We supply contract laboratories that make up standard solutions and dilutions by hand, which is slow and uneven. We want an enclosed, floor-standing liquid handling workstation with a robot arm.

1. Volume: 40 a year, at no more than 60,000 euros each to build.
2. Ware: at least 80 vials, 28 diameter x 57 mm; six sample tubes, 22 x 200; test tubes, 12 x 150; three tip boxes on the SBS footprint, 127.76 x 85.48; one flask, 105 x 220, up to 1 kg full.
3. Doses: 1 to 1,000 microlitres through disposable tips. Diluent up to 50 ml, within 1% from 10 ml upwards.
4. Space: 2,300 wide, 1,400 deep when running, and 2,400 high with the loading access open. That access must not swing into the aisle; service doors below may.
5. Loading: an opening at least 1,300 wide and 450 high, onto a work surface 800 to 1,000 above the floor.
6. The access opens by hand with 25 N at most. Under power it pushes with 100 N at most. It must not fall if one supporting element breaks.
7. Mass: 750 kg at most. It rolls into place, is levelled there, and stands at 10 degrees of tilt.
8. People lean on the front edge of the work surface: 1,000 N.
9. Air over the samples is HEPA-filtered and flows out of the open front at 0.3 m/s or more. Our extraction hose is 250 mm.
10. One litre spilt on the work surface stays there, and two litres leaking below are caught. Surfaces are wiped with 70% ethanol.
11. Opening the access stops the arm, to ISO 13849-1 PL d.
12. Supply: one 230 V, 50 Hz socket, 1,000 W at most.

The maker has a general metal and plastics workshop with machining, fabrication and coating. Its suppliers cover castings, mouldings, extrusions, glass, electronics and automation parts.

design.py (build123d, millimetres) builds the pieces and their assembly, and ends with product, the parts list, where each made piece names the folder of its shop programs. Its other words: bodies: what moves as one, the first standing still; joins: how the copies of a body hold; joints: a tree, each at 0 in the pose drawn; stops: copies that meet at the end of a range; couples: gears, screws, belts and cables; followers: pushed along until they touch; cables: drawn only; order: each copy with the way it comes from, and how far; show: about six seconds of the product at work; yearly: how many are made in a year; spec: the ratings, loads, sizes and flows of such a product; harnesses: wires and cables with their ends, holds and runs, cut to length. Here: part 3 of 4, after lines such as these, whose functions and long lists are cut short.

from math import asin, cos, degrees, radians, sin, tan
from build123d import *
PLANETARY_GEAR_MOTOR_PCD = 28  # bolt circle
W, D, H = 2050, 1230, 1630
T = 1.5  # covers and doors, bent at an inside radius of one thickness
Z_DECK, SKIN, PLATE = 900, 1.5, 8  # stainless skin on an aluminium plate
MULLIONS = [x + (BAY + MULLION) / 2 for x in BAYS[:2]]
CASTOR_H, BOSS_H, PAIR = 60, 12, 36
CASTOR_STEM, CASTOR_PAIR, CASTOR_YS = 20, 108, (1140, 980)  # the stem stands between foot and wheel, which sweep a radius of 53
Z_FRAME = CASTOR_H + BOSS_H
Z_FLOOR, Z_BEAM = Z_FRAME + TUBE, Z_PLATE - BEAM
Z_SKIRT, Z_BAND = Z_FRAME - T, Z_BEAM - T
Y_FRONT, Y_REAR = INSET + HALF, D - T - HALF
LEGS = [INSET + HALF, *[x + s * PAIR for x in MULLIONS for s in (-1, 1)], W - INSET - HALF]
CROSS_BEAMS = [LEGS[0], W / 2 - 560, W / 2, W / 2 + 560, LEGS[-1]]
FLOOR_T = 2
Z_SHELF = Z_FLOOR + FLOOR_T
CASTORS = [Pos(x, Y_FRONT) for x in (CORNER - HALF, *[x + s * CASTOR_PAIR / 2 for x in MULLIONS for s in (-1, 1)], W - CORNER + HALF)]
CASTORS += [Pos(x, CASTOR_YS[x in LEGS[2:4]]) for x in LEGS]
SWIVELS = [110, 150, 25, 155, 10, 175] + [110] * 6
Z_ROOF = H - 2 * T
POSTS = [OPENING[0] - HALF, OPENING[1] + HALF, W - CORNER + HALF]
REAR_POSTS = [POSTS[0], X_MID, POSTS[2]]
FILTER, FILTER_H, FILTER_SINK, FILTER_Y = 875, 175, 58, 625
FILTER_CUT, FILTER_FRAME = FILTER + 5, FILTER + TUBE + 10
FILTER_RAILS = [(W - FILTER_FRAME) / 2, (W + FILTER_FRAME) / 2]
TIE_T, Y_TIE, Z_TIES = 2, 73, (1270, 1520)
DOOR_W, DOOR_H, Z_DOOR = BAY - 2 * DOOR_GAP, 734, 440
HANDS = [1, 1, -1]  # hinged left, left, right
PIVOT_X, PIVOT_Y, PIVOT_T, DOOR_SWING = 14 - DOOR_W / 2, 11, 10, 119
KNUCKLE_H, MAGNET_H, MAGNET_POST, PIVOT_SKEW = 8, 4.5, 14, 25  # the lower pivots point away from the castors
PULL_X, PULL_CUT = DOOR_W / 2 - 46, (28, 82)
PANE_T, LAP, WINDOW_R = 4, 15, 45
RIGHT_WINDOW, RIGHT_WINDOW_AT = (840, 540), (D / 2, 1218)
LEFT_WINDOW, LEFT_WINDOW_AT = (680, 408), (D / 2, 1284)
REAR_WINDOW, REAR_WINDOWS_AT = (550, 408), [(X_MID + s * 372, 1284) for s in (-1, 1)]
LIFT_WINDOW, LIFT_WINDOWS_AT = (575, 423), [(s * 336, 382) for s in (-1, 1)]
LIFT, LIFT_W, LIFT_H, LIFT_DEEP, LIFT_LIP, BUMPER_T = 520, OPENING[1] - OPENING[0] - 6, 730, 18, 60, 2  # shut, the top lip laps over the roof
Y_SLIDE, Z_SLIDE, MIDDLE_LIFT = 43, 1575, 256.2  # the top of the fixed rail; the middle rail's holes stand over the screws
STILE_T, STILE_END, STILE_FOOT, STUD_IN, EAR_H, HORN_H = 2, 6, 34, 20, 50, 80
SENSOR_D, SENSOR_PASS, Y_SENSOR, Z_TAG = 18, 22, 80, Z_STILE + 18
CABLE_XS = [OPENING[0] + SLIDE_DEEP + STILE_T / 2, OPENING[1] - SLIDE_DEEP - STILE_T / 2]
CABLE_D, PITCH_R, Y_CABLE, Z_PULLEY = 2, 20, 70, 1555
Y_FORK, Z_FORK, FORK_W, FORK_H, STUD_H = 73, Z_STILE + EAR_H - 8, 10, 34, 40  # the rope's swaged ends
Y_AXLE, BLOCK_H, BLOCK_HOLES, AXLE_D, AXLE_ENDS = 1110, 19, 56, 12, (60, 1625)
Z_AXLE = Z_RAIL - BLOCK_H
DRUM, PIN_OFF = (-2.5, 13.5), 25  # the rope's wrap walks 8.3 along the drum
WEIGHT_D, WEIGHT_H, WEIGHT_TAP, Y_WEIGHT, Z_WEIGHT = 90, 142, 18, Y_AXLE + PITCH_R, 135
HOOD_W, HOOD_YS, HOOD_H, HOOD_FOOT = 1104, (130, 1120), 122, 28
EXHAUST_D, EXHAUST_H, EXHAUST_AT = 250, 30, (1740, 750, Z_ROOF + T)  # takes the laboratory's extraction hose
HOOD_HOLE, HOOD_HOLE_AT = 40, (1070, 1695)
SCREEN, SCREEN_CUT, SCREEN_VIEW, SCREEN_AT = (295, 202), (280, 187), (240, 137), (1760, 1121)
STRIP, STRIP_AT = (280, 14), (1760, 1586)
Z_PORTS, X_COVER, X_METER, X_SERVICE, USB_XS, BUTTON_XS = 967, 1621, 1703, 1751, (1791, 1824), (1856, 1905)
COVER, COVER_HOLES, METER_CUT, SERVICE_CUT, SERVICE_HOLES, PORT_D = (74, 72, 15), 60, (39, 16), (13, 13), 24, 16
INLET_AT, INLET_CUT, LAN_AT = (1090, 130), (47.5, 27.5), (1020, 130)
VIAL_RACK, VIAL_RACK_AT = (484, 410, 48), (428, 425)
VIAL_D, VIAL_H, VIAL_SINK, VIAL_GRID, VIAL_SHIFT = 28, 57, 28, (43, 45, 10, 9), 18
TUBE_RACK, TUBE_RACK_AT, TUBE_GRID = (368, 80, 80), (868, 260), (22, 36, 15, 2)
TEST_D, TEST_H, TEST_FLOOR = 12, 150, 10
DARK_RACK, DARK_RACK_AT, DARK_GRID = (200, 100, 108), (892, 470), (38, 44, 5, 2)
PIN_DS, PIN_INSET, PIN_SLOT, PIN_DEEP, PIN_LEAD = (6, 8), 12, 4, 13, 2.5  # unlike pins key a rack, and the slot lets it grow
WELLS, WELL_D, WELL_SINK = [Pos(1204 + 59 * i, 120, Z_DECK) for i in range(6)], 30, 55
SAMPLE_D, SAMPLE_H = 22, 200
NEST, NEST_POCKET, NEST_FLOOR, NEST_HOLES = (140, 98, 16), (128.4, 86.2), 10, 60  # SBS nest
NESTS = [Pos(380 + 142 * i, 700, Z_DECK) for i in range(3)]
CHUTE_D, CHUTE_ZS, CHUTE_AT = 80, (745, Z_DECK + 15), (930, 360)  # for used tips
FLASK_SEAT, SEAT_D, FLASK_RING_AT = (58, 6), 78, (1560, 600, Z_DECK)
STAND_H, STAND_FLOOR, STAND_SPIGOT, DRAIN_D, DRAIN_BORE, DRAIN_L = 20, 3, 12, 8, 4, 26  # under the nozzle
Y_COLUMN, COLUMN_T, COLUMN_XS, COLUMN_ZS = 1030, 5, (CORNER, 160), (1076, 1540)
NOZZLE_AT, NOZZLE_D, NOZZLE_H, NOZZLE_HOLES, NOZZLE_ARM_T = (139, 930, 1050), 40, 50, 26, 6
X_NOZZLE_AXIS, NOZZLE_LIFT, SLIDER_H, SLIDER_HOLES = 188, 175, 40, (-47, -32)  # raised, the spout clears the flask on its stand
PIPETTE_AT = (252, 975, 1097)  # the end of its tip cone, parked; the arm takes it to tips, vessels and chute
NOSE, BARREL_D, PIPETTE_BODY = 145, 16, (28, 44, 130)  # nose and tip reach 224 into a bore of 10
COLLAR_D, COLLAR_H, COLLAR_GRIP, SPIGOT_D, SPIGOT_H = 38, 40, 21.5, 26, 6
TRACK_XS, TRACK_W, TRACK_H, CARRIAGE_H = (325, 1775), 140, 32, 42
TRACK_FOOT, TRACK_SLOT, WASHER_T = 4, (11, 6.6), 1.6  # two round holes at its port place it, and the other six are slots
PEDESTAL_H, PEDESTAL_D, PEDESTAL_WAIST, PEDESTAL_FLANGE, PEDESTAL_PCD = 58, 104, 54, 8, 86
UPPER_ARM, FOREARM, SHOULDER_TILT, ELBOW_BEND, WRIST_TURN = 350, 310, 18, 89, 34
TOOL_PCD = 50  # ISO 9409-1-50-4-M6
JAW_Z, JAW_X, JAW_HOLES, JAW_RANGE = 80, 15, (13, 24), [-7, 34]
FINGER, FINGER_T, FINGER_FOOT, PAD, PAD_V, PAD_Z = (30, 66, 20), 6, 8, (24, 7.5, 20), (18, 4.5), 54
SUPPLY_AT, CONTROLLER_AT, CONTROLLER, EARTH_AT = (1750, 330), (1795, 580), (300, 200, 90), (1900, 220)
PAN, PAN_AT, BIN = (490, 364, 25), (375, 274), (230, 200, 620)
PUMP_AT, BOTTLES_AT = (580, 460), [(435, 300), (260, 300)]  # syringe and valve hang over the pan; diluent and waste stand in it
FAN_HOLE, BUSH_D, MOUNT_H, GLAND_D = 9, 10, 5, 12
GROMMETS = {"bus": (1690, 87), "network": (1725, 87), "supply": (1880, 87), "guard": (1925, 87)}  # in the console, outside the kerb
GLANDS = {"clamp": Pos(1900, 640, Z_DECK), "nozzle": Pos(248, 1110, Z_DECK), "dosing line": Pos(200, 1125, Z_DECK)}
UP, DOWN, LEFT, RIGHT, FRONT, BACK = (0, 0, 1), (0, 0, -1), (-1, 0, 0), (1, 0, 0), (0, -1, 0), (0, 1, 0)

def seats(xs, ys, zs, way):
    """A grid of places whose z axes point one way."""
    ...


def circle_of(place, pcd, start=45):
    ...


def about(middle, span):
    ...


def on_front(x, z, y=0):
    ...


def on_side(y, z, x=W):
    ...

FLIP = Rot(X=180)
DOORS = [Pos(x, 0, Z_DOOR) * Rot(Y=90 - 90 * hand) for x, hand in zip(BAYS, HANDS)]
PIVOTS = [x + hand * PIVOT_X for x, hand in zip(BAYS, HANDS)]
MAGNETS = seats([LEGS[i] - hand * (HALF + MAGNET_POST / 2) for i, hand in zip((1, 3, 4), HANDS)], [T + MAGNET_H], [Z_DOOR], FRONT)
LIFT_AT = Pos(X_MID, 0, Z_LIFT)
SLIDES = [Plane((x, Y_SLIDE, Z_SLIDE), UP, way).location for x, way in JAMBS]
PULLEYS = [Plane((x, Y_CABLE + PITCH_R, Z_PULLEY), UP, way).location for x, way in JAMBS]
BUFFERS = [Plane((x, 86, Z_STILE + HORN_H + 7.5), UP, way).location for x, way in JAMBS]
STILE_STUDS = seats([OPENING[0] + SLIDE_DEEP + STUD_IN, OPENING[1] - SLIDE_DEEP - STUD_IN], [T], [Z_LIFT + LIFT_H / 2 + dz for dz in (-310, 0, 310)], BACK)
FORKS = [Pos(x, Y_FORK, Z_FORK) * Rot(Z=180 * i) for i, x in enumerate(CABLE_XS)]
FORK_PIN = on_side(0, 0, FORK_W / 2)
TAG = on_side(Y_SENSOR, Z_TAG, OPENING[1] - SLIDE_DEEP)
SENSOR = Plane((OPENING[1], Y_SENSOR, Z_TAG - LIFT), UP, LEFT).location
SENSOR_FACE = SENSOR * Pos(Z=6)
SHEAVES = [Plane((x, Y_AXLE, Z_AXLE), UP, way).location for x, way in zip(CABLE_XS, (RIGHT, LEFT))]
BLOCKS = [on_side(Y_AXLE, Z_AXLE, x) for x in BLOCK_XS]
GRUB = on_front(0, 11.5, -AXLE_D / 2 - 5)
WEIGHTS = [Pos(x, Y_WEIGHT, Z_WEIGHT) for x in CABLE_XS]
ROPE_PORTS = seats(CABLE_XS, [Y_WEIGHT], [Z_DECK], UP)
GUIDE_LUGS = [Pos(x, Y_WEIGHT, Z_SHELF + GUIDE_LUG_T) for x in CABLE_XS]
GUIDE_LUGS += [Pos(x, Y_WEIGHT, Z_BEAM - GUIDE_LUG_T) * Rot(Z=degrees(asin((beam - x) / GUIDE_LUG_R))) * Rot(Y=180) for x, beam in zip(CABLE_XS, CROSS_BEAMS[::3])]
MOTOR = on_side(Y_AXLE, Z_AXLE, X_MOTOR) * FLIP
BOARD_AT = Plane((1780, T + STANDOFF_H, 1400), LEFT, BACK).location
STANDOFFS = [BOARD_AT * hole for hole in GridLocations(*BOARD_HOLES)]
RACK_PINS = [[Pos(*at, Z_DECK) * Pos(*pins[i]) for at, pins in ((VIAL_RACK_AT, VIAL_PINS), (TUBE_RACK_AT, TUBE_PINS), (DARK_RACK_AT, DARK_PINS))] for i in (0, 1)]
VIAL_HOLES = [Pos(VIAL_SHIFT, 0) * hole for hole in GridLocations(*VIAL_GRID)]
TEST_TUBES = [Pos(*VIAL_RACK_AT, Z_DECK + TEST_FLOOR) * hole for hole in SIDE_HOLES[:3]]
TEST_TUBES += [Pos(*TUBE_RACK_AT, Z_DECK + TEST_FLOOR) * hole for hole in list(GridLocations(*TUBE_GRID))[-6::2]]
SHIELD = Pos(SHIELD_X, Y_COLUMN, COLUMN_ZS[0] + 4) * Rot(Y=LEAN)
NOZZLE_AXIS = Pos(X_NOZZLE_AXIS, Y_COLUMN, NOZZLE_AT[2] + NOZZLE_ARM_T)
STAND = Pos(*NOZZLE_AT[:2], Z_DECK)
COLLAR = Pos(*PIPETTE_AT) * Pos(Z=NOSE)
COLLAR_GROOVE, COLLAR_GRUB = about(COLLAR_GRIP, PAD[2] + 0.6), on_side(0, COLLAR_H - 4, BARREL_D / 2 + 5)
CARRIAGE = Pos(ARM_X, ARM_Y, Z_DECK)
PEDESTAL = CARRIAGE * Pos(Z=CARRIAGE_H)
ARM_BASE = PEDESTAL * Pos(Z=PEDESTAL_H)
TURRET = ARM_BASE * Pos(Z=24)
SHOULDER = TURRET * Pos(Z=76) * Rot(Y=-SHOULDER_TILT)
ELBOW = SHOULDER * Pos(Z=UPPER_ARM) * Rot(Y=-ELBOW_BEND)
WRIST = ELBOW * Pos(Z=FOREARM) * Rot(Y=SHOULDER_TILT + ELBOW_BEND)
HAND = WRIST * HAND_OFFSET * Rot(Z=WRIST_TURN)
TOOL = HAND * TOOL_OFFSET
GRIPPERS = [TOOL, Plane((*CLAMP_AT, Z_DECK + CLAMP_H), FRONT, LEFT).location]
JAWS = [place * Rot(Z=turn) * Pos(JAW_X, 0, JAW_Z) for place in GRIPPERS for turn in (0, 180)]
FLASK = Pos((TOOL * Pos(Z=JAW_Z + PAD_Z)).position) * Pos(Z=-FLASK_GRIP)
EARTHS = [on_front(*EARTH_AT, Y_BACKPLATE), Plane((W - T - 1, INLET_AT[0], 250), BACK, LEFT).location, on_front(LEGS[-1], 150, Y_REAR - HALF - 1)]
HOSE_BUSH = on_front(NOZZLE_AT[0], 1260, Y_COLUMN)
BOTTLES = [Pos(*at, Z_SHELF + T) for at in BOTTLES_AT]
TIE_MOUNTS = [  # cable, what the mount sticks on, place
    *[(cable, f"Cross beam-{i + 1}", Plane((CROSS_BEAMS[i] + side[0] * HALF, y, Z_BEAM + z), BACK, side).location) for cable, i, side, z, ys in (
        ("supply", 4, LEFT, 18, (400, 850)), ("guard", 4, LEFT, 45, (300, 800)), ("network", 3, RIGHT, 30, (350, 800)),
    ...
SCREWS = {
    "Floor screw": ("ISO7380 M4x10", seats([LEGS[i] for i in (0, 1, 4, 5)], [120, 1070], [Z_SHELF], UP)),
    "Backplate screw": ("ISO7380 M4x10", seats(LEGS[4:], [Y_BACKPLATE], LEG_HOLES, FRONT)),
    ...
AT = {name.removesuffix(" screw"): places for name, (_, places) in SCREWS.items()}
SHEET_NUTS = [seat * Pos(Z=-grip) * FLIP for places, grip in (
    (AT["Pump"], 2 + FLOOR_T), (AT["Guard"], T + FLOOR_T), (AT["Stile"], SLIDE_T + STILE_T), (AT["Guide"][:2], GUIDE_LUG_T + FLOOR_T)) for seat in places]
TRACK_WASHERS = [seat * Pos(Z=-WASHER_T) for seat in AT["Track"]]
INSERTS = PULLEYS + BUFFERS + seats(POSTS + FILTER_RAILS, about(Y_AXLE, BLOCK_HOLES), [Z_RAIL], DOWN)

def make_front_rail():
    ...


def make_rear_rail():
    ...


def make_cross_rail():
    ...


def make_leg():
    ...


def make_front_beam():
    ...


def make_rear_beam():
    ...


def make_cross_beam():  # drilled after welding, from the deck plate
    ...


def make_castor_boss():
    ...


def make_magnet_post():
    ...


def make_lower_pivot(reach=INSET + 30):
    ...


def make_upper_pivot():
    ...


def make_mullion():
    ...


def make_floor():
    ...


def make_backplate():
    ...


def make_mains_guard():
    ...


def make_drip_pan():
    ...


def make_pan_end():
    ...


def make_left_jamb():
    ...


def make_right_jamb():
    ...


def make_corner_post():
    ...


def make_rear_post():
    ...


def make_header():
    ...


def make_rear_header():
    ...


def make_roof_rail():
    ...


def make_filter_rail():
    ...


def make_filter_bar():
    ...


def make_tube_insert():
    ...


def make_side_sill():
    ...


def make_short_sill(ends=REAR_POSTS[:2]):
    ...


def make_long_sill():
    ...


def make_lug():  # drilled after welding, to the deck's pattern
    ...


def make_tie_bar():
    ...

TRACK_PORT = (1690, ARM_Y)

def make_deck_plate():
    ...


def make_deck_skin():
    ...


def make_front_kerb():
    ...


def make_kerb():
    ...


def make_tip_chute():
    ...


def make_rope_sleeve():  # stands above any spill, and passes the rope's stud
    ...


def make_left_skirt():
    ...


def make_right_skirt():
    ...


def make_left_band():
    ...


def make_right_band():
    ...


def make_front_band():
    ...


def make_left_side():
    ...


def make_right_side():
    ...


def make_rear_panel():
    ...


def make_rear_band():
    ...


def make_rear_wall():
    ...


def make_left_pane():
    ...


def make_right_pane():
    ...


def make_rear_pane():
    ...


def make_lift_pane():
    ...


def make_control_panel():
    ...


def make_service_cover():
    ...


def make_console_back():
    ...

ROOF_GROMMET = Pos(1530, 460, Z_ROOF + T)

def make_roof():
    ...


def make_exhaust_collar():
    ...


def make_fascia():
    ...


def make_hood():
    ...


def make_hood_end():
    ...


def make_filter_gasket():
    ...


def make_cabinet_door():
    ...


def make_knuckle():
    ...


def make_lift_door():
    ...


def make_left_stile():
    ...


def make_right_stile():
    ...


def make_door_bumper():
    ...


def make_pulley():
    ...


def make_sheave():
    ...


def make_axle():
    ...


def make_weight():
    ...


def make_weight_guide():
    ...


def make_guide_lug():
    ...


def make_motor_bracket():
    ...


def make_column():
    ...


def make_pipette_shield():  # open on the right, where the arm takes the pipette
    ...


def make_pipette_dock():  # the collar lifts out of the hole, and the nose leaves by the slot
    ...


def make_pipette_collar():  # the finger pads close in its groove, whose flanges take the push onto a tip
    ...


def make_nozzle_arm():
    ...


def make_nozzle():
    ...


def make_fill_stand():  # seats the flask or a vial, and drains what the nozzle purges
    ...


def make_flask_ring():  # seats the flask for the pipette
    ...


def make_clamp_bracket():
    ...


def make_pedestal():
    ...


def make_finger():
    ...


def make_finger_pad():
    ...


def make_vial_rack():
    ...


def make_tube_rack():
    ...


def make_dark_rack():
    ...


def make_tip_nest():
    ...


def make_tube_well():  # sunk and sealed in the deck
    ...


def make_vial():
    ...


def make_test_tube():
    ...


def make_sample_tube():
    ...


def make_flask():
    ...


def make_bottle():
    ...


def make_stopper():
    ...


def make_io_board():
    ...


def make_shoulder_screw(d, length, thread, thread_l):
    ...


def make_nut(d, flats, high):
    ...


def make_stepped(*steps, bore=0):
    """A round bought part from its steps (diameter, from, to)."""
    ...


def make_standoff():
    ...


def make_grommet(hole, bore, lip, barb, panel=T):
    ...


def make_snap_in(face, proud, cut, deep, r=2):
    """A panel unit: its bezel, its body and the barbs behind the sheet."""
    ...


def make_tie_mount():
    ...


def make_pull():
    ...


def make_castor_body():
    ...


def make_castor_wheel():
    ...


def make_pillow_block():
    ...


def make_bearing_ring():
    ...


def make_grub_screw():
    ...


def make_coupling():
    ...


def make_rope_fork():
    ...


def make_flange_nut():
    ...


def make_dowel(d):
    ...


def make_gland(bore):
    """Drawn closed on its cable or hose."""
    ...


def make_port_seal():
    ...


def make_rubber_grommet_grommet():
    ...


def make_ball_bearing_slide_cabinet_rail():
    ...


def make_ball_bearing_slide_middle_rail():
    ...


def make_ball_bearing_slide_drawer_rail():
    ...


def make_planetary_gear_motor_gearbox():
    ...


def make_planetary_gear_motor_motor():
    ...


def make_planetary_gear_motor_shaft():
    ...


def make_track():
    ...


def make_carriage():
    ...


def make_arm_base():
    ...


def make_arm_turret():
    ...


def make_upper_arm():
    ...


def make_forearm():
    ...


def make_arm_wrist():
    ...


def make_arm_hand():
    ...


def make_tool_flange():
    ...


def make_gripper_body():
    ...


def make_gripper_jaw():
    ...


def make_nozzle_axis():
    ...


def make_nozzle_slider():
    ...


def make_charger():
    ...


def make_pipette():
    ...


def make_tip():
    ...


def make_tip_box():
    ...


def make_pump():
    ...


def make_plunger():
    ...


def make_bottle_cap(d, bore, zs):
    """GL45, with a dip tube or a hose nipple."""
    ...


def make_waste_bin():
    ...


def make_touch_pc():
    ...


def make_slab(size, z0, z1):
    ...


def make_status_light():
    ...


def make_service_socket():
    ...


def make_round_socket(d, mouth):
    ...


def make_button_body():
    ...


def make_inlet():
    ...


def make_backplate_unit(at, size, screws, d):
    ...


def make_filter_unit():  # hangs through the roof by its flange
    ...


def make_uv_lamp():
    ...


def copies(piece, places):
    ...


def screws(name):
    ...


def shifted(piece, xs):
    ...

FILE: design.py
if __name__ == "__main__":
    swivels = [castor * Rot(Z=turn) * Pos(X=-CASTOR_STEM) for castor, turn in zip(CASTORS, SWIVELS)]
    hood_ends = [on_side(0, 0, x) for x in ((W - HOOD_W) / 2, (W + HOOD_W) / 2 - T)]
    hood_holes = [Plane((x, *HOOD_HOLE_AT), z_dir=way).location for x, way in zip(about(W / 2, HOOD_W), (LEFT, RIGHT))]
    bushes = [door * Pos(PIVOT_X, PIVOT_Y, s * DOOR_H / 2) * Rot(X=90 - 90 * s) for door in DOORS for s in (-1, 1)]
    pivots = seats(PIVOTS, [PIVOT_Y], [Z_FRAME], UP) + seats(PIVOTS, [PIVOT_Y], [Z_BEAM], DOWN)
    buttons, sockets = ([on_front(x, Z_PORTS) for x in xs] for xs in (BUTTON_XS, USB_XS))
    behind = Pos(Z=-T) * FLIP
    over_rings = [stud * Pos(Z=0.8) for stud in EARTHS]
    weight_tops = [weight * Pos(Z=WEIGHT_H) for weight in WEIGHTS]
    assembly = Compound(children=[
        make_front_rail(),  # Front rail-1
        make_rear_rail(),  # Rear rail-1
        *shifted(make_cross_rail(), LEGS),  # Cross rail
        *copies(make_leg(), [Pos(x - LEGS[0], y - Y_REAR) for y in (Y_FRONT, Y_REAR) for x in LEGS]),  # Leg
        make_front_beam(),  # Front beam-1
        make_rear_beam(),  # Rear beam-1
        *shifted(make_cross_beam(), CROSS_BEAMS),  # Cross beam
        *copies(make_castor_boss(), [castor * Pos(Z=CASTOR_H) for castor in CASTORS]),  # Castor boss
        *copies(make_lower_pivot(), [Pos(x, PIVOT_Y, Z_FRAME - PIVOT_T) * Rot(Z=-hand * PIVOT_SKEW) for x, hand in zip(PIVOTS, HANDS)]),  # Lower pivot
        *copies(make_upper_pivot(), [Pos(x, PIVOT_Y, Z_BEAM) for x in PIVOTS]),  # Upper pivot
        *copies(make_magnet_post(), MAGNETS),  # Magnet post
        *copies(make_mullion(), [Pos(x, 0, Z_SKIRT) for x in MULLIONS]),  # Mullion
        *copies(make_castor_body(), swivels),  # Castor
        *copies(make_castor_wheel(), [place * on_front(44, 25) for place in swivels]),  # Castor wheel
        *copies(make_stepped((48, 0, 6), (12, 6, 27), (43, 27, 45)), [place * Pos(X=-8) for place in swivels]),  # Castor foot
        make_floor(),  # Floor-1
        make_backplate(),  # Backplate-1
        make_backplate_unit(SUPPLY_AT, (215, 115, 30), AT["Supply"], 4),  # Power supply-1
        make_backplate_unit(CONTROLLER_AT, CONTROLLER, AT["Controller"], 4),  # Arm controller-1
        EARTHS[0] * Pos(Z=-FLOOR_T) * make_stepped((5, 0, 16)),  # Earth stud-1
        *copies(make_stepped((8, -1, 0), (5, 0, 11)), EARTHS[1:]),  # Bonding stud
        *copies(make_stepped((10, 0, 0.6), bore=5.3), over_rings),  # Toothed washer
        *copies(make_nut(5, 8, 4.7), [place * Pos(Z=0.6) for place in over_rings]),  # Earth nut
        *copies(make_stepped((5.4, -0.9, 0), (7.9, 0, 2), bore=4), SHEET_NUTS),  # Sheet nut
        make_mains_guard(),  # Mains guard-1
        Pos(*PAN_AT, Z_SHELF) * make_drip_pan(),  # Drip pan-1
        *copies(make_pan_end(), [Pos(PAN_AT[0], y, Z_SHELF) for y in about(PAN_AT[1], PAN[1] + T)]),  # Pan end
        Pos(*CHUTE_AT, Z_SHELF) * make_waste_bin(),  # Waste bin-1
        *copies(make_bottle(), BOTTLES),  # Bottle
        BOTTLES[0] * Pos(Z=225) * make_bottle_cap(3.2, 1.6, (-215, 4.4)),  # Bottle cap-1
        BOTTLES[1] * Pos(Z=225) * make_bottle_cap(DRAIN_D, DRAIN_BORE, (-10, 18)),  # Waste cap-1
        Pos(*PUMP_AT, Z_SHELF) * make_pump(),  # Syringe pump-1
        Pos(*PUMP_AT, Z_SHELF) * make_plunger(),  # Plunger-1
        make_deck_plate(),  # Deck plate-1
        make_deck_skin(),  # Deck skin-1
        *copies(make_rubber_grommet_grommet(), [Pos(*at, Z_DECK) for at in GROMMETS.values()]),  # Deck grommet
        *copies(make_dowel(PIN_DS[0]), [pin * Pos(Z=-SKIN - PLATE) for pin in RACK_PINS[0]]),  # Rack pin
        *copies(make_dowel(PIN_DS[1]), [pin * Pos(Z=-SKIN - PLATE) for pin in RACK_PINS[1]]),  # Key pin
        Pos(Z=Z_DECK) * make_kerb(),  # Kerb-1
        Pos(Z=Z_DECK) * make_front_kerb(),  # Front kerb-1
        Pos(*CHUTE_AT) * make_tip_chute(),  # Tip chute-1
        *copies(make_rope_sleeve(), ROPE_PORTS),  # Rope sleeve
        *copies(make_gland(4.4), [GLANDS["clamp"], GLANDS["nozzle"]]),  # Cable gland
        GLANDS["dosing line"] * make_gland(3.2),  # Hose gland-1
        Pos(*TRACK_PORT, Z_DECK - SKIN / 2) * make_port_seal(),  # Port seal-1
        make_left_jamb(),  # Left jamb-1
        make_right_jamb(),  # Right jamb-1
        make_corner_post(),  # Corner post-1
        *shifted(make_rear_post(), REAR_POSTS),  # Rear post
        make_header(),  # Header-1
        make_rear_header(),  # Rear header-1
        *shifted(make_roof_rail(), POSTS),  # Roof rail
        *shifted(make_filter_rail(), FILTER_RAILS),  # Filter rail
        *copies(make_filter_bar(), [Pos(Y=y) for y in about(FILTER_Y, FILTER_FRAME)]),  # Filter bar
        *copies(make_tube_insert(), INSERTS),  # Tube insert
        make_side_sill(),  # Side sill-1
        make_short_sill(),  # Short sill-1
        make_long_sill(),  # Long sill-1
        *copies(make_lug(), [seat * Rot(Z=180 * (i > 2)) for i, seat in enumerate(AT["Lug"])]),  # Lug
        *copies(make_tie_bar(), [Pos(0, Y_TIE, z) for z in Z_TIES]),  # Tie bar
        *copies(make_tie_mount(), [place for _, _, place in TIE_MOUNTS]),  # Tie mount
        make_left_skirt(),  # Left skirt-1
        make_right_skirt(),  # Right skirt-1
        make_left_band(),  # Left band-1
        make_right_band(),  # Right band-1
        make_front_band(),  # Front band-1
        make_left_side(),  # Left side-1
        make_right_side(),  # Right side-1
        make_rear_panel(),  # Rear panel-1
        make_rear_band(),  # Rear band-1
        make_rear_wall(),  # Rear wall-1
        on_side(*LEFT_WINDOW_AT, T) * make_left_pane(),  # Left pane-1
        on_side(*RIGHT_WINDOW_AT, W - T - PANE_T) * make_right_pane(),  # Right pane-1
        *copies(make_rear_pane(), [on_front(*at, D - T) for at in REAR_WINDOWS_AT]),  # Rear pane
        on_side(*INLET_AT) * make_inlet(),  # Mains inlet-1
        on_side(*LAN_AT) * make_round_socket(22, (12, 9)),  # LAN socket-1
        on_side(*LAN_AT) * behind * make_nut(22, 26, 4),  # LAN nut-1
        make_roof(),  # Roof-1
        Pos(*EXHAUST_AT) * make_exhaust_collar(),  # Exhaust collar-1
        ROOF_GROMMET * make_grommet(FAN_HOLE, 5.8, 13, 13),  # Roof grommet-1
        make_fascia(),  # Fascia-1
        make_hood(),  # Hood-1
        *copies(make_hood_end(), hood_ends),  # Hood end
        *copies(make_grommet(HOOD_HOLE, 0, 49, 43), hood_holes),  # Hood plug
        Pos(W / 2, FILTER_Y, Z_ROOF + T) * make_filter_gasket(),  # Filter gasket-1
        make_filter_unit(),  # Fan filter unit-1
        make_uv_lamp(),  # UV lamp-1
        make_control_panel(),  # Control panel-1
        make_console_back(),  # Console back-1
        on_front(*SCREEN_AT) * make_touch_pc(),  # Touch PC-1
        on_front(*SCREEN_AT) * make_slab(SCREEN_VIEW, 4, 5.8),  # Screen-1
        on_front(*STRIP_AT) * make_status_light(),  # Status light-1
        on_front(X_COVER, Z_PORTS) * make_service_cover(),  # Service cover-1
        *copies(make_stepped((4.2, -0.9, 0), (6.3, 0, 1.5), bore=3), seats(about(X_COVER, COVER_HOLES), [T], [Z_PORTS], BACK)),  # Clinch nut
        on_front(X_METER, Z_PORTS) * make_snap_in((42, 19), 2, METER_CUT, 16, 1),  # Meter-1
        on_front(X_SERVICE, Z_PORTS) * make_service_socket(),  # Service socket-1
        *copies(make_round_socket(PORT_D, (12.5, 5)), sockets),  # USB socket
        *copies(make_button_body(), buttons),  # Button body
        *copies(make_stepped((12, -2, 4)), buttons),  # Button
        *copies(make_nut(PORT_D, 19, 3), [place * behind for place in sockets + buttons]),  # Panel nut
        *copies(make_standoff(), STANDOFFS),  # Standoff
        BOARD_AT * make_io_board(),  # IO board-1
        *copies(make_cabinet_door(), DOORS),  # Cabinet door
        *copies(make_pull(), [door * on_front(PULL_X, 0) for door in DOORS]),  # Pull
        *copies(make_knuckle(), [place * Pos(Z=-T) for place in bushes]),  # Knuckle
        *copies(make_stepped((12, 0, 1), (8.08, -9, 0), bore=6.05), bushes),  # Pivot bush
        *copies(make_shoulder_screw(6, 16, 5, 9.5), pivots),  # Pivot screw
        *copies(make_stepped((10, 0, MAGNET_H), (3, -7, 0)), MAGNETS),  # Door magnet
        LIFT_AT * make_lift_door(),  # Lift door-1
        *copies(make_lift_pane(), [LIFT_AT * on_front(*at, T + PANE_T) for at in LIFT_WINDOWS_AT]),  # Lift pane
        make_left_stile(),  # Left stile-1
        make_right_stile(),  # Right stile-1
        *copies(make_stepped((6.5, 0, 1), (5, 0, 10)), STILE_STUDS),  # Stile stud
        TAG * make_stepped((SENSOR_D, 0, 4), (5, -8, 0)),  # Door tag-1
        *copies(make_flange_nut(), [place * Pos(Z=STILE_T) for place in STILE_STUDS + [TAG * FLIP]]),  # Flange nut
        *copies(make_rope_fork(), FORKS),  # Rope fork
        LIFT_AT * make_door_bumper(),  # Door bumper-1
        *copies(make_ball_bearing_slide_cabinet_rail(), SLIDES),  # Fixed rail
        *copies(make_ball_bearing_slide_middle_rail(), [slide * Pos(X=MIDDLE_LIFT) for slide in SLIDES]),  # Middle rail
        *copies(make_ball_bearing_slide_drawer_rail(), [slide * Pos(X=LIFT) for slide in SLIDES]),  # Door rail
        *copies(make_stepped((15, 0, 20), bore=8), BUFFERS),  # Buffer
        *copies(make_shoulder_screw(8, 20, 6, 11), BUFFERS),  # Buffer screw
        SENSOR_FACE * make_stepped((16.5, -1, 0), (SENSOR_D, -45, -1), (11, -60, -45)),  # Door sensor-1
        SENSOR * make_nut(SENSOR_D, 24, 4),  # Sensor nut-1
        *copies(make_pulley(), PULLEYS),  # Pulley
        *copies(make_shoulder_screw(8, 20, 6, 11), PULLEYS),  # Pulley screw
        Pos(0, Y_AXLE, Z_AXLE) * make_axle(),  # Axle-1
        *copies(make_sheave(), SHEAVES),  # Sheave
        *copies(make_stepped((4, 0, 24), bore=2.4), [sheave * on_side(0, PIN_OFF, -12) for sheave in SHEAVES]),  # Sheave pin
        *copies(make_pillow_block(), BLOCKS),  # Pillow block
        *copies(make_bearing_ring(), BLOCKS),  # Bearing ring
        *copies(make_grub_screw(), [place * GRUB for place in BLOCKS]),  # Grub screw
        on_side(Y_AXLE, Z_AXLE, AXLE_ENDS[1]) * make_coupling(),  # Coupling-1
        make_motor_bracket(),  # Motor bracket-1
        MOTOR * make_planetary_gear_motor_gearbox(),  # Door gearbox-1
        MOTOR * make_planetary_gear_motor_motor(),  # Door motor-1
        MOTOR * make_planetary_gear_motor_shaft(),  # Motor shaft-1
        *copies(make_weight(), WEIGHTS),  # Weight
        *copies(make_stepped((6, -12, 14), (5.5, 14, STUD_H)), weight_tops),  # Rope stud
        *copies(make_nut(6, 10, 5.2), weight_tops),  # Stud nut
        *copies(make_weight_guide(), [Pos(x, Y_WEIGHT) for x in CABLE_XS]),  # Weight guide
        *copies(make_guide_lug(), GUIDE_LUGS),  # Guide lug
        make_track(),  # Track-1
        *copies(make_stepped((12, 0, WASHER_T), bore=6.4), TRACK_WASHERS),  # Track washer
        CARRIAGE * make_carriage(),  # Carriage-1
        PEDESTAL * make_pedestal(),  # Pedestal-1
        ARM_BASE * make_arm_base(),  # Arm base-1
        TURRET * make_arm_turret(),  # Arm turret-1
        SHOULDER * make_upper_arm(),  # Upper arm-1
        ELBOW * make_forearm(),  # Forearm-1
        WRIST * make_arm_wrist(),  # Arm wrist-1

        HAND * make_arm_hand(),  # Arm hand-1
        TOOL * make_tool_flange(),  # Tool flange-1
        *copies(make_gripper_body(), GRIPPERS),  # Gripper
        *copies(make_gripper_jaw(), JAWS),  # Jaw
        *copies(make_finger(), [jaw * on_front(0, 0) for jaw in JAWS]),  # Finger
        *copies(make_finger_pad(), [jaw * on_front(0, PAD_Z) for jaw in JAWS]),  # Finger pad
        make_clamp_bracket(),  # Clamp bracket-1
        make_column(),  # Column-1
        SHIELD * make_pipette_shield(),  # Pipette shield-1
        HOSE_BUSH * make_grommet(BUSH_D, 6, 14, 11.4, COLUMN_T),  # Hose bush-1
        COLLAR * Pos(Z=SPIGOT_H) * make_pipette_dock(),  # Pipette dock-1
        make_charger(),  # Charger-1
        COLLAR * make_pipette_collar(),  # Pipette collar-1
        COLLAR * COLLAR_GRUB * make_grub_screw(),  # Collar screw-1
        Pos(*PIPETTE_AT) * make_pipette(),  # Pipette-1
        Pos(*PIPETTE_AT) * make_stepped((8.8, 10, NOSE), bore=7.8),  # Ejector-1
        Pos(*PIPETTE_AT) * make_tip(),  # Tip-1
        STAND * make_fill_stand(),  # Fill stand-1
        Pos(*FLASK_RING_AT) * make_flask_ring(),  # Flask ring-1
        NOZZLE_AXIS * make_nozzle_axis(),  # Nozzle axis-1
        NOZZLE_AXIS * make_nozzle_slider(),  # Nozzle slider-1
        Pos(*NOZZLE_AT) * make_nozzle_arm(),  # Nozzle arm-1
        Pos(*NOZZLE_AT) * make_nozzle(),  # Nozzle-1
        Pos(*NOZZLE_AT) * Pos(Z=-NOZZLE_H) * make_stepped((5, 5.5, 8.2), (6.35, -1, 5.5), (8, -5, -1), (3, -12, -5), bore=1.6),  # Spout-1
        Pos(*VIAL_RACK_AT, Z_DECK) * make_vial_rack(),  # Vial rack-1
        Pos(*TUBE_RACK_AT, Z_DECK) * make_tube_rack(),  # Tube rack-1
        Pos(*DARK_RACK_AT, Z_DECK) * make_dark_rack(),  # Dark rack-1
        *copies(make_tip_nest(), NESTS),  # Tip nest
        *copies(make_tip_box(), [nest * Pos(Z=NEST_FLOOR) for nest in NESTS]),  # Tip box
        *copies(make_tube_well(), WELLS),  # Tube well
        *copies(make_vial(), [Pos(*VIAL_RACK_AT, Z_DECK + VIAL_RACK[2] - VIAL_SINK) * hole for hole in VIAL_HOLES]),  # Vial
        *copies(make_test_tube(), TEST_TUBES),  # Test tube
        *copies(make_stepped((11.2, -8, 0), (16, 0, 6)), [tube * Pos(Z=TEST_H) for tube in TEST_TUBES]),  # Tube cap
        *copies(make_sample_tube(), [well * Pos(Z=-WELL_SINK) for well in WELLS]),  # Sample tube
        *copies(make_stopper(), [well * Pos(Z=SAMPLE_H - WELL_SINK) for well in WELLS[2:]]),  # Stopper
        FLASK * make_flask(),  # Flask-1
        *screws("Floor screw"),  # Floor screw
        *screws("Backplate screw"),  # Backplate screw
        *screws("Supply screw"),  # Supply screw
        *screws("Controller screw"),  # Controller screw
        *screws("Pump screw"),  # Pump screw
        *screws("Deck screw"),  # Deck screw
        *screws("Lug screw"),  # Lug screw
        *screws("Track screw"),  # Track screw
        *screws("Pedestal screw"),  # Pedestal screw
        *screws("Arm screw"),  # Arm screw
        *screws("Gripper screw"),  # Gripper screw
        *screws("Finger screw"),  # Finger screw
        *screws("Clamp screw"),  # Clamp screw
        *screws("Nest screw"),  # Nest screw
        *screws("Column screw"),  # Column screw
        *screws("Sill screw"),  # Sill screw
        *screws("Guard screw"),  # Guard screw
        *screws("Guide screw"),  # Guide screw
        *screws("Fork screw"),  # Fork screw
        *screws("Charger screw"),  # Charger screw
        *screws("Axis screw"),  # Axis screw
        *screws("Slider screw"),  # Slider screw
        *screws("Nozzle screw"),  # Nozzle screw
        *screws("Bearing screw"),  # Bearing screw
        *screws("Motor screw"),  # Motor screw
        *screws("Bracket screw"),  # Bracket screw
        *screws("Slide screw"),  # Slide screw
        *screws("Stile screw"),  # Stile screw
        *screws("Lamp screw"),  # Lamp screw
        *screws("Filter screw"),  # Filter screw
        *screws("Hood screw"),  # Hood screw
        *screws("Fascia screw"),  # Fascia screw
        *screws("Panel screw"),  # Panel screw
        *screws("Board screw"),  # Board screw
        *screws("Cover screw"),  # Cover screw
        *screws("Socket screw"),  # Socket screw
        *screws("Console screw"),  # Console screw
        *screws("Band screw"),  # Band screw
        *screws("Skirt screw"),  # Skirt screw
        *screws("Side screw"),  # Side screw
        *screws("Rear panel screw"),  # Rear panel screw
        *screws("Rear band screw"),  # Rear band screw
        *screws("Rear wall screw"),  # Rear wall screw
    ])


def every(name, count, first=1):
    return [f"{name}-{i}" for i in range(first, first + count)]


def one(*names):
    return [f"{name}-1" for name in names]


def made(material, finish, *names, **more):
    return {name: {"folder": name.lower().replace(" ", "_"), "material": material, "finish": finish, **more} for name in names}


def bought(what, material, finish, grams, *threads, **more):
    return {"bought": what, "material": material, "finish": finish, "grams": grams, **({"threads": list(threads)} if threads else {}), **more}


def thread(male, d, pitch, z0, z1, at=Pos()):
    return {"male": male, "d": d, "pitch": pitch, "from": point(at, z=z0), "to": point(at, z=z1)}


def point(place, x=0, y=0, z=0):
    return [round(v, 3) for v in (place * Pos(x, y, z)).position]


def way(place, x=0, y=0, z=0):
    return [round(v, 6) for v in (place * Pos(x, y, z)).position - place.position]


WHITE, BLACK, STEEL, ARM_GREY = "#f2f2f5 paint", "#1c1d1f paint", "stainless steel", "#c9cad0 paint"
ARM = "six-axis collaborative arm 3 kg, 720 reach, 48 V, with a brake in each joint, wrist camera and tool contacts"
TRACK = "robot transfer axis 1450, 48 V servo with brake, ball screw and cable carrier inside"
GRIPPER = "electric parallel gripper 24 V, 82 stroke, 20 to 100 N, self-locking"
SLIDE = "ball-bearing drawer slide 45 x 600, full extension, 40 kg"
CASTOR = "levelling castor, wheel 50, stem M12, 150 kg"
PUMP = "syringe pump 24 V 20 W, 60 stroke, 10 ml glass syringe, three-port PTFE valve"
PIPETTE = "cordless air-displacement pipette for robots, 1 to 1000 ul, with long nose, pressure sensing, tip ejector and radio link"
LINEAR_AXIS = "miniature lead-screw slide 24 V 10 W, 175 stroke, self-locking, with driver"
# The board limits it to 0.5 A, 75 N at the door; by the encoder it creeps over the last 150 and reverses when it is held up
GEAR_MOTOR = "planetary gear motor 36 mm, 24 V, 60 rpm, 3 N m, with encoder and spring-applied brake"
BEARING = "pillow block KP001, shaft 12, with grub screws"
PC = "touch panel PC 11 inch, 24 V 20 W, with spring clamps, radio link and a USB device port"
BUTTON = "short stainless push button M16, momentary, 24 V 3 A"

PIECES = {
    **made("mild steel S235", WHITE, "Front rail", "Rear rail", "Cross rail", "Leg", "Front beam", "Rear beam", "Cross beam", "Castor boss", "Lower pivot", "Upper pivot", "Magnet post"),
    **made("mild steel S235", "#d4d5da paint", "Left jamb", "Right jamb", "Corner post", "Rear post", "Header", "Rear header", "Roof rail", "Filter rail",
           "Side sill", "Short sill", "Long sill", "Lug", "Tie bar", "Filter bar", "Tube insert", "Clamp bracket", "Weight guide", "Guide lug"),
    **made("steel DC01", WHITE, "Mullion", "Left skirt", "Right skirt", "Left side", "Right side", "Rear panel", "Rear wall", "Roof", "Hood", "Hood end",
           "Control panel", "Console back", "Cabinet door", "Lift door", "Left stile", "Right stile"),
    **made("mild steel S235", WHITE, "Knuckle", "Exhaust collar"),
    **made("steel DC01", BLACK, "Left band", "Right band", "Front band", "Rear band", "Fascia"),
    **made("galvanised steel DX51D", "zinc steel", "Floor", "Backplate", "Mains guard"),
    **made("stainless steel 316", STEEL, "Deck skin", "Drip pan", "Pan end", "Kerb", "Front kerb", "Tip chute", "Rope sleeve"),
    **made("stainless steel 304", STEEL, "Column", "Pipette shield", "Pipette dock", "Nozzle arm", "Flask ring", "Motor bracket", "Axle"),
    **made("mild steel S235", "zinc steel", "Weight"),
    **made("aluminium 6061-T6", "aluminium", "Deck plate", "Sheave", "Pedestal", "Finger", "Tip nest", "Pipette collar"),
    **made("PC", "clear", "Left pane", "Rear pane"),
    **made("PC", "#22282f plastic", "Right pane"),
    **made("PC", "#202226 clear", "Lift pane"),
    **made("acetal (POM)", "white plastic", "Pulley", "Service cover"),
    **made("PP", "white plastic", "Vial rack", "Tube rack"),
    **made("PP", "#26272a plastic", "Dark rack"),
    **made("PVC", "grey plastic", "Tube well", "Fill stand"),
    **made("PEEK", "#e4e0cc plastic", "Nozzle"),
    **made("rubber EPDM", "grey rubber", "Finger pad", "Door bumper"),
    **made("foam", "black rubber", "Filter gasket"),
    **made("FR4", "green plastic", "IO board"),
    **made("borosilicate glass 3.3", "clear", "Vial", "Test tube", "Sample tube", "Stopper", "Flask", "Bottle"),
    **{name: {"bought": f"{standard} A2", "material": "stainless steel 304", "finish": STEEL} for name, (standard, _) in SCREWS.items()},
    **dict.fromkeys(("Slide screw", "Stile screw"), bought("wafer-head socket screw M4x6, head 8 x 1.4", "steel", "zinc steel", 1, thread(True, 4, 0.7, 0, -6))),
    "Track washer": {"bought": "ISO7089 M6 A2", "material": "stainless steel 304", "finish": STEEL},
    "Earth stud": {"bought": "STUD M5x16"},
    "Bonding stud": bought("flanged earthing weld stud M5x12", "mild steel", "copper", 2, thread(True, 5, 0.8, 0.5, 11)),
    "Toothed washer": bought("toothed lock washer DIN6798 M5", "spring steel", "zinc steel", 0.3),
    "Earth nut": {"bought": "ISO4032 M5"},
    "Clinch nut": {"bought": "CLINCH M3"},
    "Sheet nut": {"bought": "CLINCH M4"},
    **{name: {"bought": f"ISO2338 {d}x20 A2", "material": "stainless steel 304", "finish": STEEL} for name, d in zip(("Rack pin", "Key pin"), PIN_DS)},
    "Sheave pin": bought("spring pin ISO8752 4x24", "spring steel", "blackened steel", 1.5),
    "Rope fork": bought("swage fork terminal for 2 mm rope, one cheek tapped M5", "stainless steel 316", STEEL, 15, thread(False, 5, 0.8, -FORK_W, -(FORK_W + STILE_T + 0.4) / 2, FORK_PIN)),
    "Rope stud": bought("swage stud terminal M6 for 2 mm rope", "stainless steel 316", STEEL, 10, thread(True, 6, 1, -12, 14)),
    "Stud nut": {"bought": "ISO4032 M6"},
    "Stile stud": bought("weld stud M5 x 10, ISO 13918 PT, steel 4.8, copper plated", "mild steel S235", "copper", 1.6, thread(True, 5, 0.8, 2, 10)),
    "Flange nut": bought("serrated flange nut M5, class 8, zinc plated, DIN 6923", "steel", "zinc steel", 1.8, thread(False, 5, 0.8, 0, 5)),
    "Standoff": bought("tapped weld stud M3, 6 x 12", "mild steel", "copper", 2, thread(False, 3, 0.5, 0, -8)),
    "Pivot screw": bought("shoulder screw 6 x 16, M5, ISO 7379, 12.9", "steel", "blackened steel", 7, thread(True, 5, 0.8, 0, -9.5)),
    **dict.fromkeys(("Pulley screw", "Buffer screw"), bought("shoulder screw 8 x 20, M6, ISO 7379, 12.9", "steel", "blackened steel", 15, thread(True, 6, 1, 0, -11))),
    "Pivot bush": bought("flanged plain bush 6 x 8 x 10, flange 12, plastic", "acetal (POM)", "white plastic", 0.4),
    "Cable gland": bought("cable gland M12x1.5 with sealing washer, IP68, for 3.5 to 7", "PA6", "grey plastic", 4, thread(True, GLAND_D, 1.5, 0, -7)),
    "Hose gland": bought("cable gland M12x1.5 with sealing washer, IP68, for 2 to 5", "PA6", "grey plastic", 4, thread(True, GLAND_D, 1.5, 0, -7)),
    "Port seal": {"bought": "ORING 60x2", "material": "rubber EPDM", "finish": "black rubber"},
    "Hose bush": bought("nylon snap bush 10 x 6, 5 mm panel", "PA6", "white plastic", 0.6),
    "Tie mount": bought("self-adhesive cable tie mount 19 x 19", "PA6", "white plastic", 1),
    "Pull": bought("snap-in recessed pull 38 x 94", "ABS", "white plastic", 18),
    "Door magnet": bought("flat pot magnet 10 x 4.5, stud M3x7, 25 N", "steel", "zinc steel", 3, thread(True, 3, 0.5, 0, -7)),
    "Buffer": bought("rubber sleeve 15 x 8 x 20", "rubber", "black rubber", 3),
    "Deck grommet": bought("rubber grommet for a 20 mm hole, 20 x 15, 1.5 mm panel", "rubber", "black rubber", 1.4),
    "Roof grommet": bought("rubber grommet for a 9 mm hole, 9 x 6, 1.5 mm panel", "rubber", "black rubber", 0.4),
    "Hood plug": bought("blind rubber grommet for a 40 mm hole", "rubber", "black rubber", 8),
    "Castor": bought(CASTOR, "aluminium", "aluminium", 380, thread(True, 12, 1.75, CASTOR_H, CASTOR_H + 15, Pos(X=CASTOR_STEM))),
    "Castor wheel": bought(CASTOR, "PA6", "black plastic", 50),
    "Castor foot": bought(CASTOR, "PA6", "black plastic", 90),
    "Fixed rail": bought(SLIDE, "zinc steel", "zinc steel", 322),
    "Middle rail": bought(SLIDE, "zinc steel", "zinc steel", 304),
    "Door rail": bought(SLIDE, "zinc steel", "zinc steel", 244),
    "Pillow block": bought(BEARING, "zinc", "zinc steel", 60),
    "Bearing ring": bought(BEARING, "bearing steel 100Cr6", "steel", 20, thread(False, 4, 0.7, -1, -5, GRUB)),
    **dict.fromkeys(("Grub screw", "Collar screw"), {"bought": "ISO4026 M4x5"}),
    "Coupling": bought("Oldham clamp coupling 25 x 30, bores 12 and 8", "aluminium", "aluminium", 30),
    "Door gearbox": bought(GEAR_MOTOR, "steel", "steel", 200, *[thread(False, 3, 0.5, 0, -7, at) for at in circle_of(Pos(), PLANETARY_GEAR_MOTOR_PCD)]),
    "Door motor": bought(GEAR_MOTOR, "steel", "zinc steel", 220),
    "Motor shaft": bought(GEAR_MOTOR, "steel", "steel", 10),
    "Door sensor": bought("coded RFID safety sensor M18, 24 V, two OSSD outputs, PL e, range 8, plug M12", "brass", "nickel", 50, thread(True, SENSOR_D, 1, -1, -45)),
    "Door tag": bought("coded RFID actuator 18 x 4, stud M5x8", "PA6", "black plastic", 3, thread(True, 5, 0.8, 0, -8)),
    "Sensor nut": bought("sensor nut M18x1", "brass", "nickel", 8, thread(False, SENSOR_D, 1, 0, 4)),
    "Power supply": bought("enclosed power supply 230 V to 24 V 350 W, 14.6 A, 215 x 115 x 30", "aluminium", "aluminium", 660, *[thread(False, 4, 0.7, -2, -12, at) for at in AT["Supply"]]),
    "Arm controller": bought("robot controller 230 V 500 W, seven axes, with fan, two-channel safeguard stop and monitored safety outputs, PL d category 3", "steel", "dark grey paint", 4000, *[thread(False, 4, 0.7, -2, -12, at) for at in AT["Controller"]]),
    "Mains inlet": bought("snap-in C14 mains entry module with two-pole switch and 6.3 A fuse", "PA6", "black plastic", 28),
    "LAN socket": bought("panel RJ45 coupler M22", "PA6", "black plastic", 15, thread(True, 22, 1, 0, -22)),
    "LAN nut": bought("panel nut M22x1", "PA6", "black plastic", 2, thread(False, 22, 1, 0, 4)),
    "Fan filter unit": bought("slim fan filter unit 875 x 875 x 175, HEPA H14, 24 V 100 W, 1000 m3/h, with speed input", "aluminium", "dark grey paint", 20000),  # 0.36 m/s out of the open door
    "UV lamp": bought("UV-C lamp batten 24 V 15 W", "aluminium", "aluminium", 400),
    "Touch PC": bought(PC, "aluminium", "black plastic", 1600),
    "Screen": bought(PC, "glass", "#1a86d8 plastic", 120),
    "Status light": bought("LED status bar 24 V 2 W, self-adhesive flange", "PC", "#a9a9ad plastic", 60),
    "Meter": bought("digital panel thermometer 24 V, snap-in", "ABS", "black plastic", 15),
    "Service socket": bought("panel USB-B socket with lead", "PVC", "black plastic", 15, *[thread(False, 3, 0.5, -T, -8, Pos(X=x)) for x in about(0, SERVICE_HOLES)]),
    "USB socket": bought("panel USB-A socket M16 with lead", "PA6", "black plastic", 12, thread(True, PORT_D, 1, 0, -22)),
    "Button body": bought(BUTTON, "stainless steel 304", STEEL, 15, thread(True, PORT_D, 1, 0, -25)),
    "Button": bought(BUTTON, "stainless steel 304", STEEL, 3),
    "Panel nut": bought("panel nut M16x1", "brass", "nickel", 3, thread(False, PORT_D, 1, 0, 3)),
    "Track": bought(TRACK, "aluminium", "aluminium", 12000),
    "Carriage": bought(TRACK, "aluminium", "aluminium", 1200, *[thread(False, 5, 0.8, 0, -9.9, at) for at in circle_of(Pos(Z=CARRIAGE_H), PEDESTAL_PCD)]),
    "Arm base": bought(ARM, "aluminium", "chrome", 700, *[thread(False, 5, 0.8, 0, -12, at) for at in circle_of(FLIP, PEDESTAL_PCD, 0)]),
    "Arm turret": bought(ARM, "aluminium", ARM_GREY, 2400),
    "Upper arm": bought(ARM, "aluminium", "#a4a6ad paint", 4000),
    "Forearm": bought(ARM, "aluminium", ARM_GREY, 2000),
    "Arm wrist": bought(ARM, "aluminium", ARM_GREY, 1100),
    "Arm hand": bought(ARM, "aluminium", ARM_GREY, 600),
    "Tool flange": bought(ARM, "aluminium", "aluminium", 100, *[thread(False, 6, 1, 0, -8, at) for at in circle_of(Pos(), TOOL_PCD)]),
    "Gripper": bought(GRIPPER, "aluminium", "aluminium", 800),
    "Jaw": bought(GRIPPER, "steel", "steel", 50, *[thread(False, 4, 0.7, 0, -10, Pos(X=x)) for x in JAW_HOLES]),
    "Syringe pump": bought(PUMP, "aluminium", "dark grey paint", 2000),
    "Plunger": bought(PUMP, "stainless steel 316", STEEL, 60),
    "Spout": bought("dispensing tip 1/4-28, bore 1.6", "PEEK", "#e4e0cc plastic", 0.6, thread(True, 6.35, 0.907, -1, 5.5)),
    "Pipette": bought(PIPETTE, "aluminium", "aluminium", 260),
    "Charger": bought("inductive pipette charger 24 V 5 W", "ABS", "grey plastic", 80, *[thread(False, 4, 0.7, -COLUMN_T, -14, at) for at in AT["Charger"]]),
    "Nozzle axis": bought(LINEAR_AXIS, "aluminium", "aluminium", 420, *[thread(False, 4, 0.7, -COLUMN_T, -14, NOZZLE_AXIS.inverse() * at) for at in AT["Axis"]]),
    "Nozzle slider": bought(LINEAR_AXIS, "aluminium", "aluminium", 90, *[thread(False, 4, 0.7, 0, 12, Pos(Y=y)) for y in SLIDER_HOLES]),
    "Ejector": bought(PIPETTE, "stainless steel 316", STEEL, 8),
    "Tip": bought("conductive pipette tip 1000 ul", "PP", "black plastic", 0.7, prop=True),
    "Tip box": bought("SBS rack of 96 conductive tips 1000 ul", "PP", "black plastic", 160, prop=True),
    "Tube cap": bought("plug cap for 12 mm tubes", "silicone", "grey rubber", 1),
    "Bottle cap": bought("vented GL45 cap with liner, 1/4-28 port and dip tube", "PTFE", "blue plastic", 30, thread(False, 45, 4, 0, -20.6)),
    "Waste cap": bought("vented GL45 cap with liner and hose nipple 8", "PP", "blue plastic", 20, thread(False, 45, 4, 0, -20.6)),
    "Waste bin": bought("waste bin 25 l", "HDPE", "grey plastic", 1500),
}

BODIES = {
    "frame": one("Front rail"),
    "lift door": one("Lift door", "Left stile", "Right stile", "Door bumper", "Door tag") + every("Lift pane", 2) + every("Door rail", 2) + every("Stile screw", 4) + every("Sheet nut", 4, 9)
    + every("Stile stud", 6) + every("Flange nut", 7) + every("Rope fork", 2) + every("Fork screw", 2),
    **{f"middle rail {i}": [f"Middle rail-{i}"] for i in (1, 2)},
    "axle": one("Axle", "Coupling", "Motor shaft") + every("Sheave", 2) + every("Sheave pin", 2) + every("Bearing ring", 3) + every("Grub screw", 3),
    **{f"pulley {i}": [f"Pulley-{i}"] for i in (1, 2)},
    **{f"weight {i}": [f"Weight-{i}", f"Rope stud-{i}", f"Stud nut-{i}"] for i in (1, 2)},
    **{f"door {i}": [f"Cabinet door-{i}", f"Pull-{i}", *every("Knuckle", 2, 2 * i - 1), *every("Pivot bush", 2, 2 * i - 1)] for i in (1, 2, 3)},
    "carriage": one("Carriage", "Pedestal", "Arm base") + every("Pedestal screw", 4) + every("Arm screw", 4),
    "turret": one("Arm turret"), "upper arm": one("Upper arm"), "forearm": one("Forearm"), "wrist": one("Arm wrist"), "hand": one("Arm hand"),
    "tool": one("Tool flange", "Gripper") + every("Gripper screw", 4),
    **{f"jaw {i}": [f"Jaw-{i}", f"Finger-{i}", f"Finger pad-{i}", *every("Finger screw", 2, 2 * i - 1)] for i in (1, 2, 3, 4)},
    **{f"button {i}": [f"Button-{i}"] for i in (1, 2)},
    "nozzle": one("Nozzle slider", "Nozzle arm", "Nozzle", "Spout") + every("Slider screw", 2) + every("Nozzle screw", 2),
    "plunger": one("Plunger"), "pipette": one("Pipette", "Pipette collar", "Collar screw"), "ejector": one("Ejector"), "tip": one("Tip"), "flask": one("Flask"), "tip box": one("Tip box"),
    "sample tube": ["Sample tube-3"], "stopper": one("Stopper"),
    "tube rack": one("Tube rack") + every("Test tube", 3, 4) + every("Tube cap", 3, 4),
}


def pairs(how, firsts, seconds):
    """Joins like-numbered copies; a single copy is joined to all the others."""
    return [[a, seconds[i * len(seconds) // len(firsts)], how] for i, a in enumerate(firsts)]


FRONT_POSTS = one("Left jamb", "Right jamb", "Corner post")
TOP_RAILS = every("Roof rail", 3) + every("Filter rail", 2)
JOINS = [
    *pairs("weld", every("Cross rail", 6) * 2, one("Front rail", "Rear rail")),  # MIG, like all the frame's welds
    *pairs("weld", every("Cross beam", 5) * 2, one("Front beam", "Rear beam")),
    *pairs("weld", every("Leg", 12) * 2, one("Front rail", "Rear rail", "Front beam", "Rear beam")),
    *pairs("weld", every("Castor boss", 6) + every("Lower pivot", 3), one("Front rail")),
    *pairs("weld", every("Magnet post", 3), ["Leg-2", "Leg-4", "Leg-5"]),
    *pairs("weld", every("Guide lug", 4), every("Weight guide", 2) * 2),
    *pairs("weld", every("Castor boss", 6, 7), every("Cross rail", 6)),
    *pairs("weld", every("Upper pivot", 3), one("Front beam")),
    *pairs("weld", every("Leg", 4, 2), every("Mullion", 2)),
    *pairs("weld", FRONT_POSTS + TOP_RAILS + every("Rear post", 3) + TOP_RAILS, one("Header", "Rear header")),
    *pairs("weld", every("Lug", 6), FRONT_POSTS + every("Rear post", 3)),
    *pairs("weld", ["Left jamb-1", "Rear post-1", *every("Rear post", 2), *every("Rear post", 2, 2)], one("Side sill", "Short sill", "Long sill")),
    *pairs("weld", every("Tie bar", 2) * 2, FRONT_POSTS[1:]),
    *pairs("weld", every("Filter bar", 2) * 2, every("Filter rail", 2)),
    *pairs("weld", every("Tube insert", 4), FRONT_POSTS[:2] * 2),  # dressed flush, then tapped
    *pairs("weld", every("Tube insert", 10, 5), TOP_RAILS),
    *pairs("weld", every("Knuckle", 6), every("Cabinet door", 3)),  # TIG, to face and flange
    *pairs("weld", every("Pan end", 2), one("Drip pan")),  # TIG, tight
    *pairs("weld", one("Tip chute") + every("Rope sleeve", 2), one("Deck skin")),  # TIG, tight
    *pairs("weld", one("Exhaust collar"), one("Roof")),  # TIG
    *pairs("weld", every("Hood end", 2), one("Hood")),  # TIG
    *pairs("weld", one("Pipette shield", "Pipette dock"), one("Column")),  # TIG
    *pairs("weld", every("Stile stud", 6), one("Lift door")),  # stud welds
    *pairs("weld", every("Standoff", len(STANDOFFS)), one("Control panel")),  # stud welds
    *pairs("weld", every("Bonding stud", 2), ["Right skirt-1", "Leg-12"]),
    # The panes sit on elastic glazing tape, whose thickness is left out
    *pairs("glue", one("Left pane", "Right pane", "Deck skin", "Status light", "Filter gasket"), one("Left side", "Right side", "Deck plate", "Control panel", "Roof")),
    *pairs("glue", every("Rear pane", 2) + every("Lift pane", 2), one("Rear wall", "Lift door")),
    *pairs("glue", one("Door bumper", "Screen"), one("Lift door", "Touch PC")),
    *pairs("glue", every("Tie mount", len(TIE_MOUNTS)), [carrier for _, carrier, _ in TIE_MOUNTS]),
    *pairs("glue", every("Finger pad", 4), every("Finger", 4)),
    *pairs("glue", one("Kerb", "Front kerb", "Fill stand", "Flask ring") + every("Tube well", 6), one("Deck skin")),  # bedded in sealing adhesive
    *pairs("glue", one("Front kerb"), one("Kerb")),
    *pairs("press", every("Rack pin", 3) + every("Key pin", 3), one("Deck plate")),
    *pairs("press", every("Pivot bush", 6), every("Knuckle", 6)),
    *pairs("press", every("Sheave pin", 2), every("Sheave", 2)),  # slit, and 0.4 over size when free; drawn as fitted
    *pairs("press", every("Sheave pin", 2), one("Axle")),
    # These nuts and the stud are clinched: the sheet flows into their undercut
    *pairs("press", every("Clinch nut", 2), one("Control panel")),
    *pairs("press", every("Sheet nut", 14), one("Floor", "Floor", "Floor", "Backplate", "Left stile", "Right stile", "Floor")),
    *pairs("press", one("Earth stud"), one("Backplate")),
    *pairs("press", every("Tube cap", 6), every("Test tube", 6)),
    *pairs("clamp", one("Coupling") * 2, one("Axle", "Motor shaft")),
    *pairs("snap", every("Pull", 3), every("Cabinet door", 3)),
    *pairs("snap", one("Touch PC", "Meter"), one("Control panel")),
    *pairs("snap", one("Mains inlet", "Roof grommet", "Hose bush"), one("Right skirt", "Roof", "Column")),
    *pairs("snap", every("Deck grommet", len(GROMMETS)), one("Deck skin")),
    *pairs("snap", every("Hood plug", 2), every("Hood end", 2)),
    *pairs("rests", every("Vial", len(VIAL_HOLES)), one("Vial rack")),
    *pairs("rests", every("Test tube", 6), one("Vial rack", "Tube rack")),
    *pairs("rests", one("Vial rack", "Dark rack"), one("Deck skin")),
    *[[f"Sample tube-{i}", f"Tube well-{i}", "rests"] for i in (1, 2, 4, 5, 6)],
    *pairs("rests", every("Stopper", 3, 2), every("Sample tube", 3, 4)),
    *pairs("rests", every("Tip box", 2, 2), every("Tip nest", 2, 2)),
    *pairs("rests", every("Bottle", 2), one("Drip pan")),
    *pairs("rests", one("Drip pan", "Waste bin"), one("Floor")),
]


def joint(name, kind, on, place, limits=None, moves=None, axis=UP, **more):
    entry = {"name": name, "type": kind, "on": on, "moves": moves or name, "at": point(place), "axis": way(place, *axis), **more}
    return {**entry, "range": limits} if limits else entry


ARM_CHAIN = one("Arm base", "Arm turret", "Upper arm", "Forearm", "Arm wrist", "Arm hand", "Tool flange")
TURN = degrees(LIFT / PITCH_R)
SWUNG_CLEAR = {"waist": 180, "hand": 180 - WRIST_TURN}
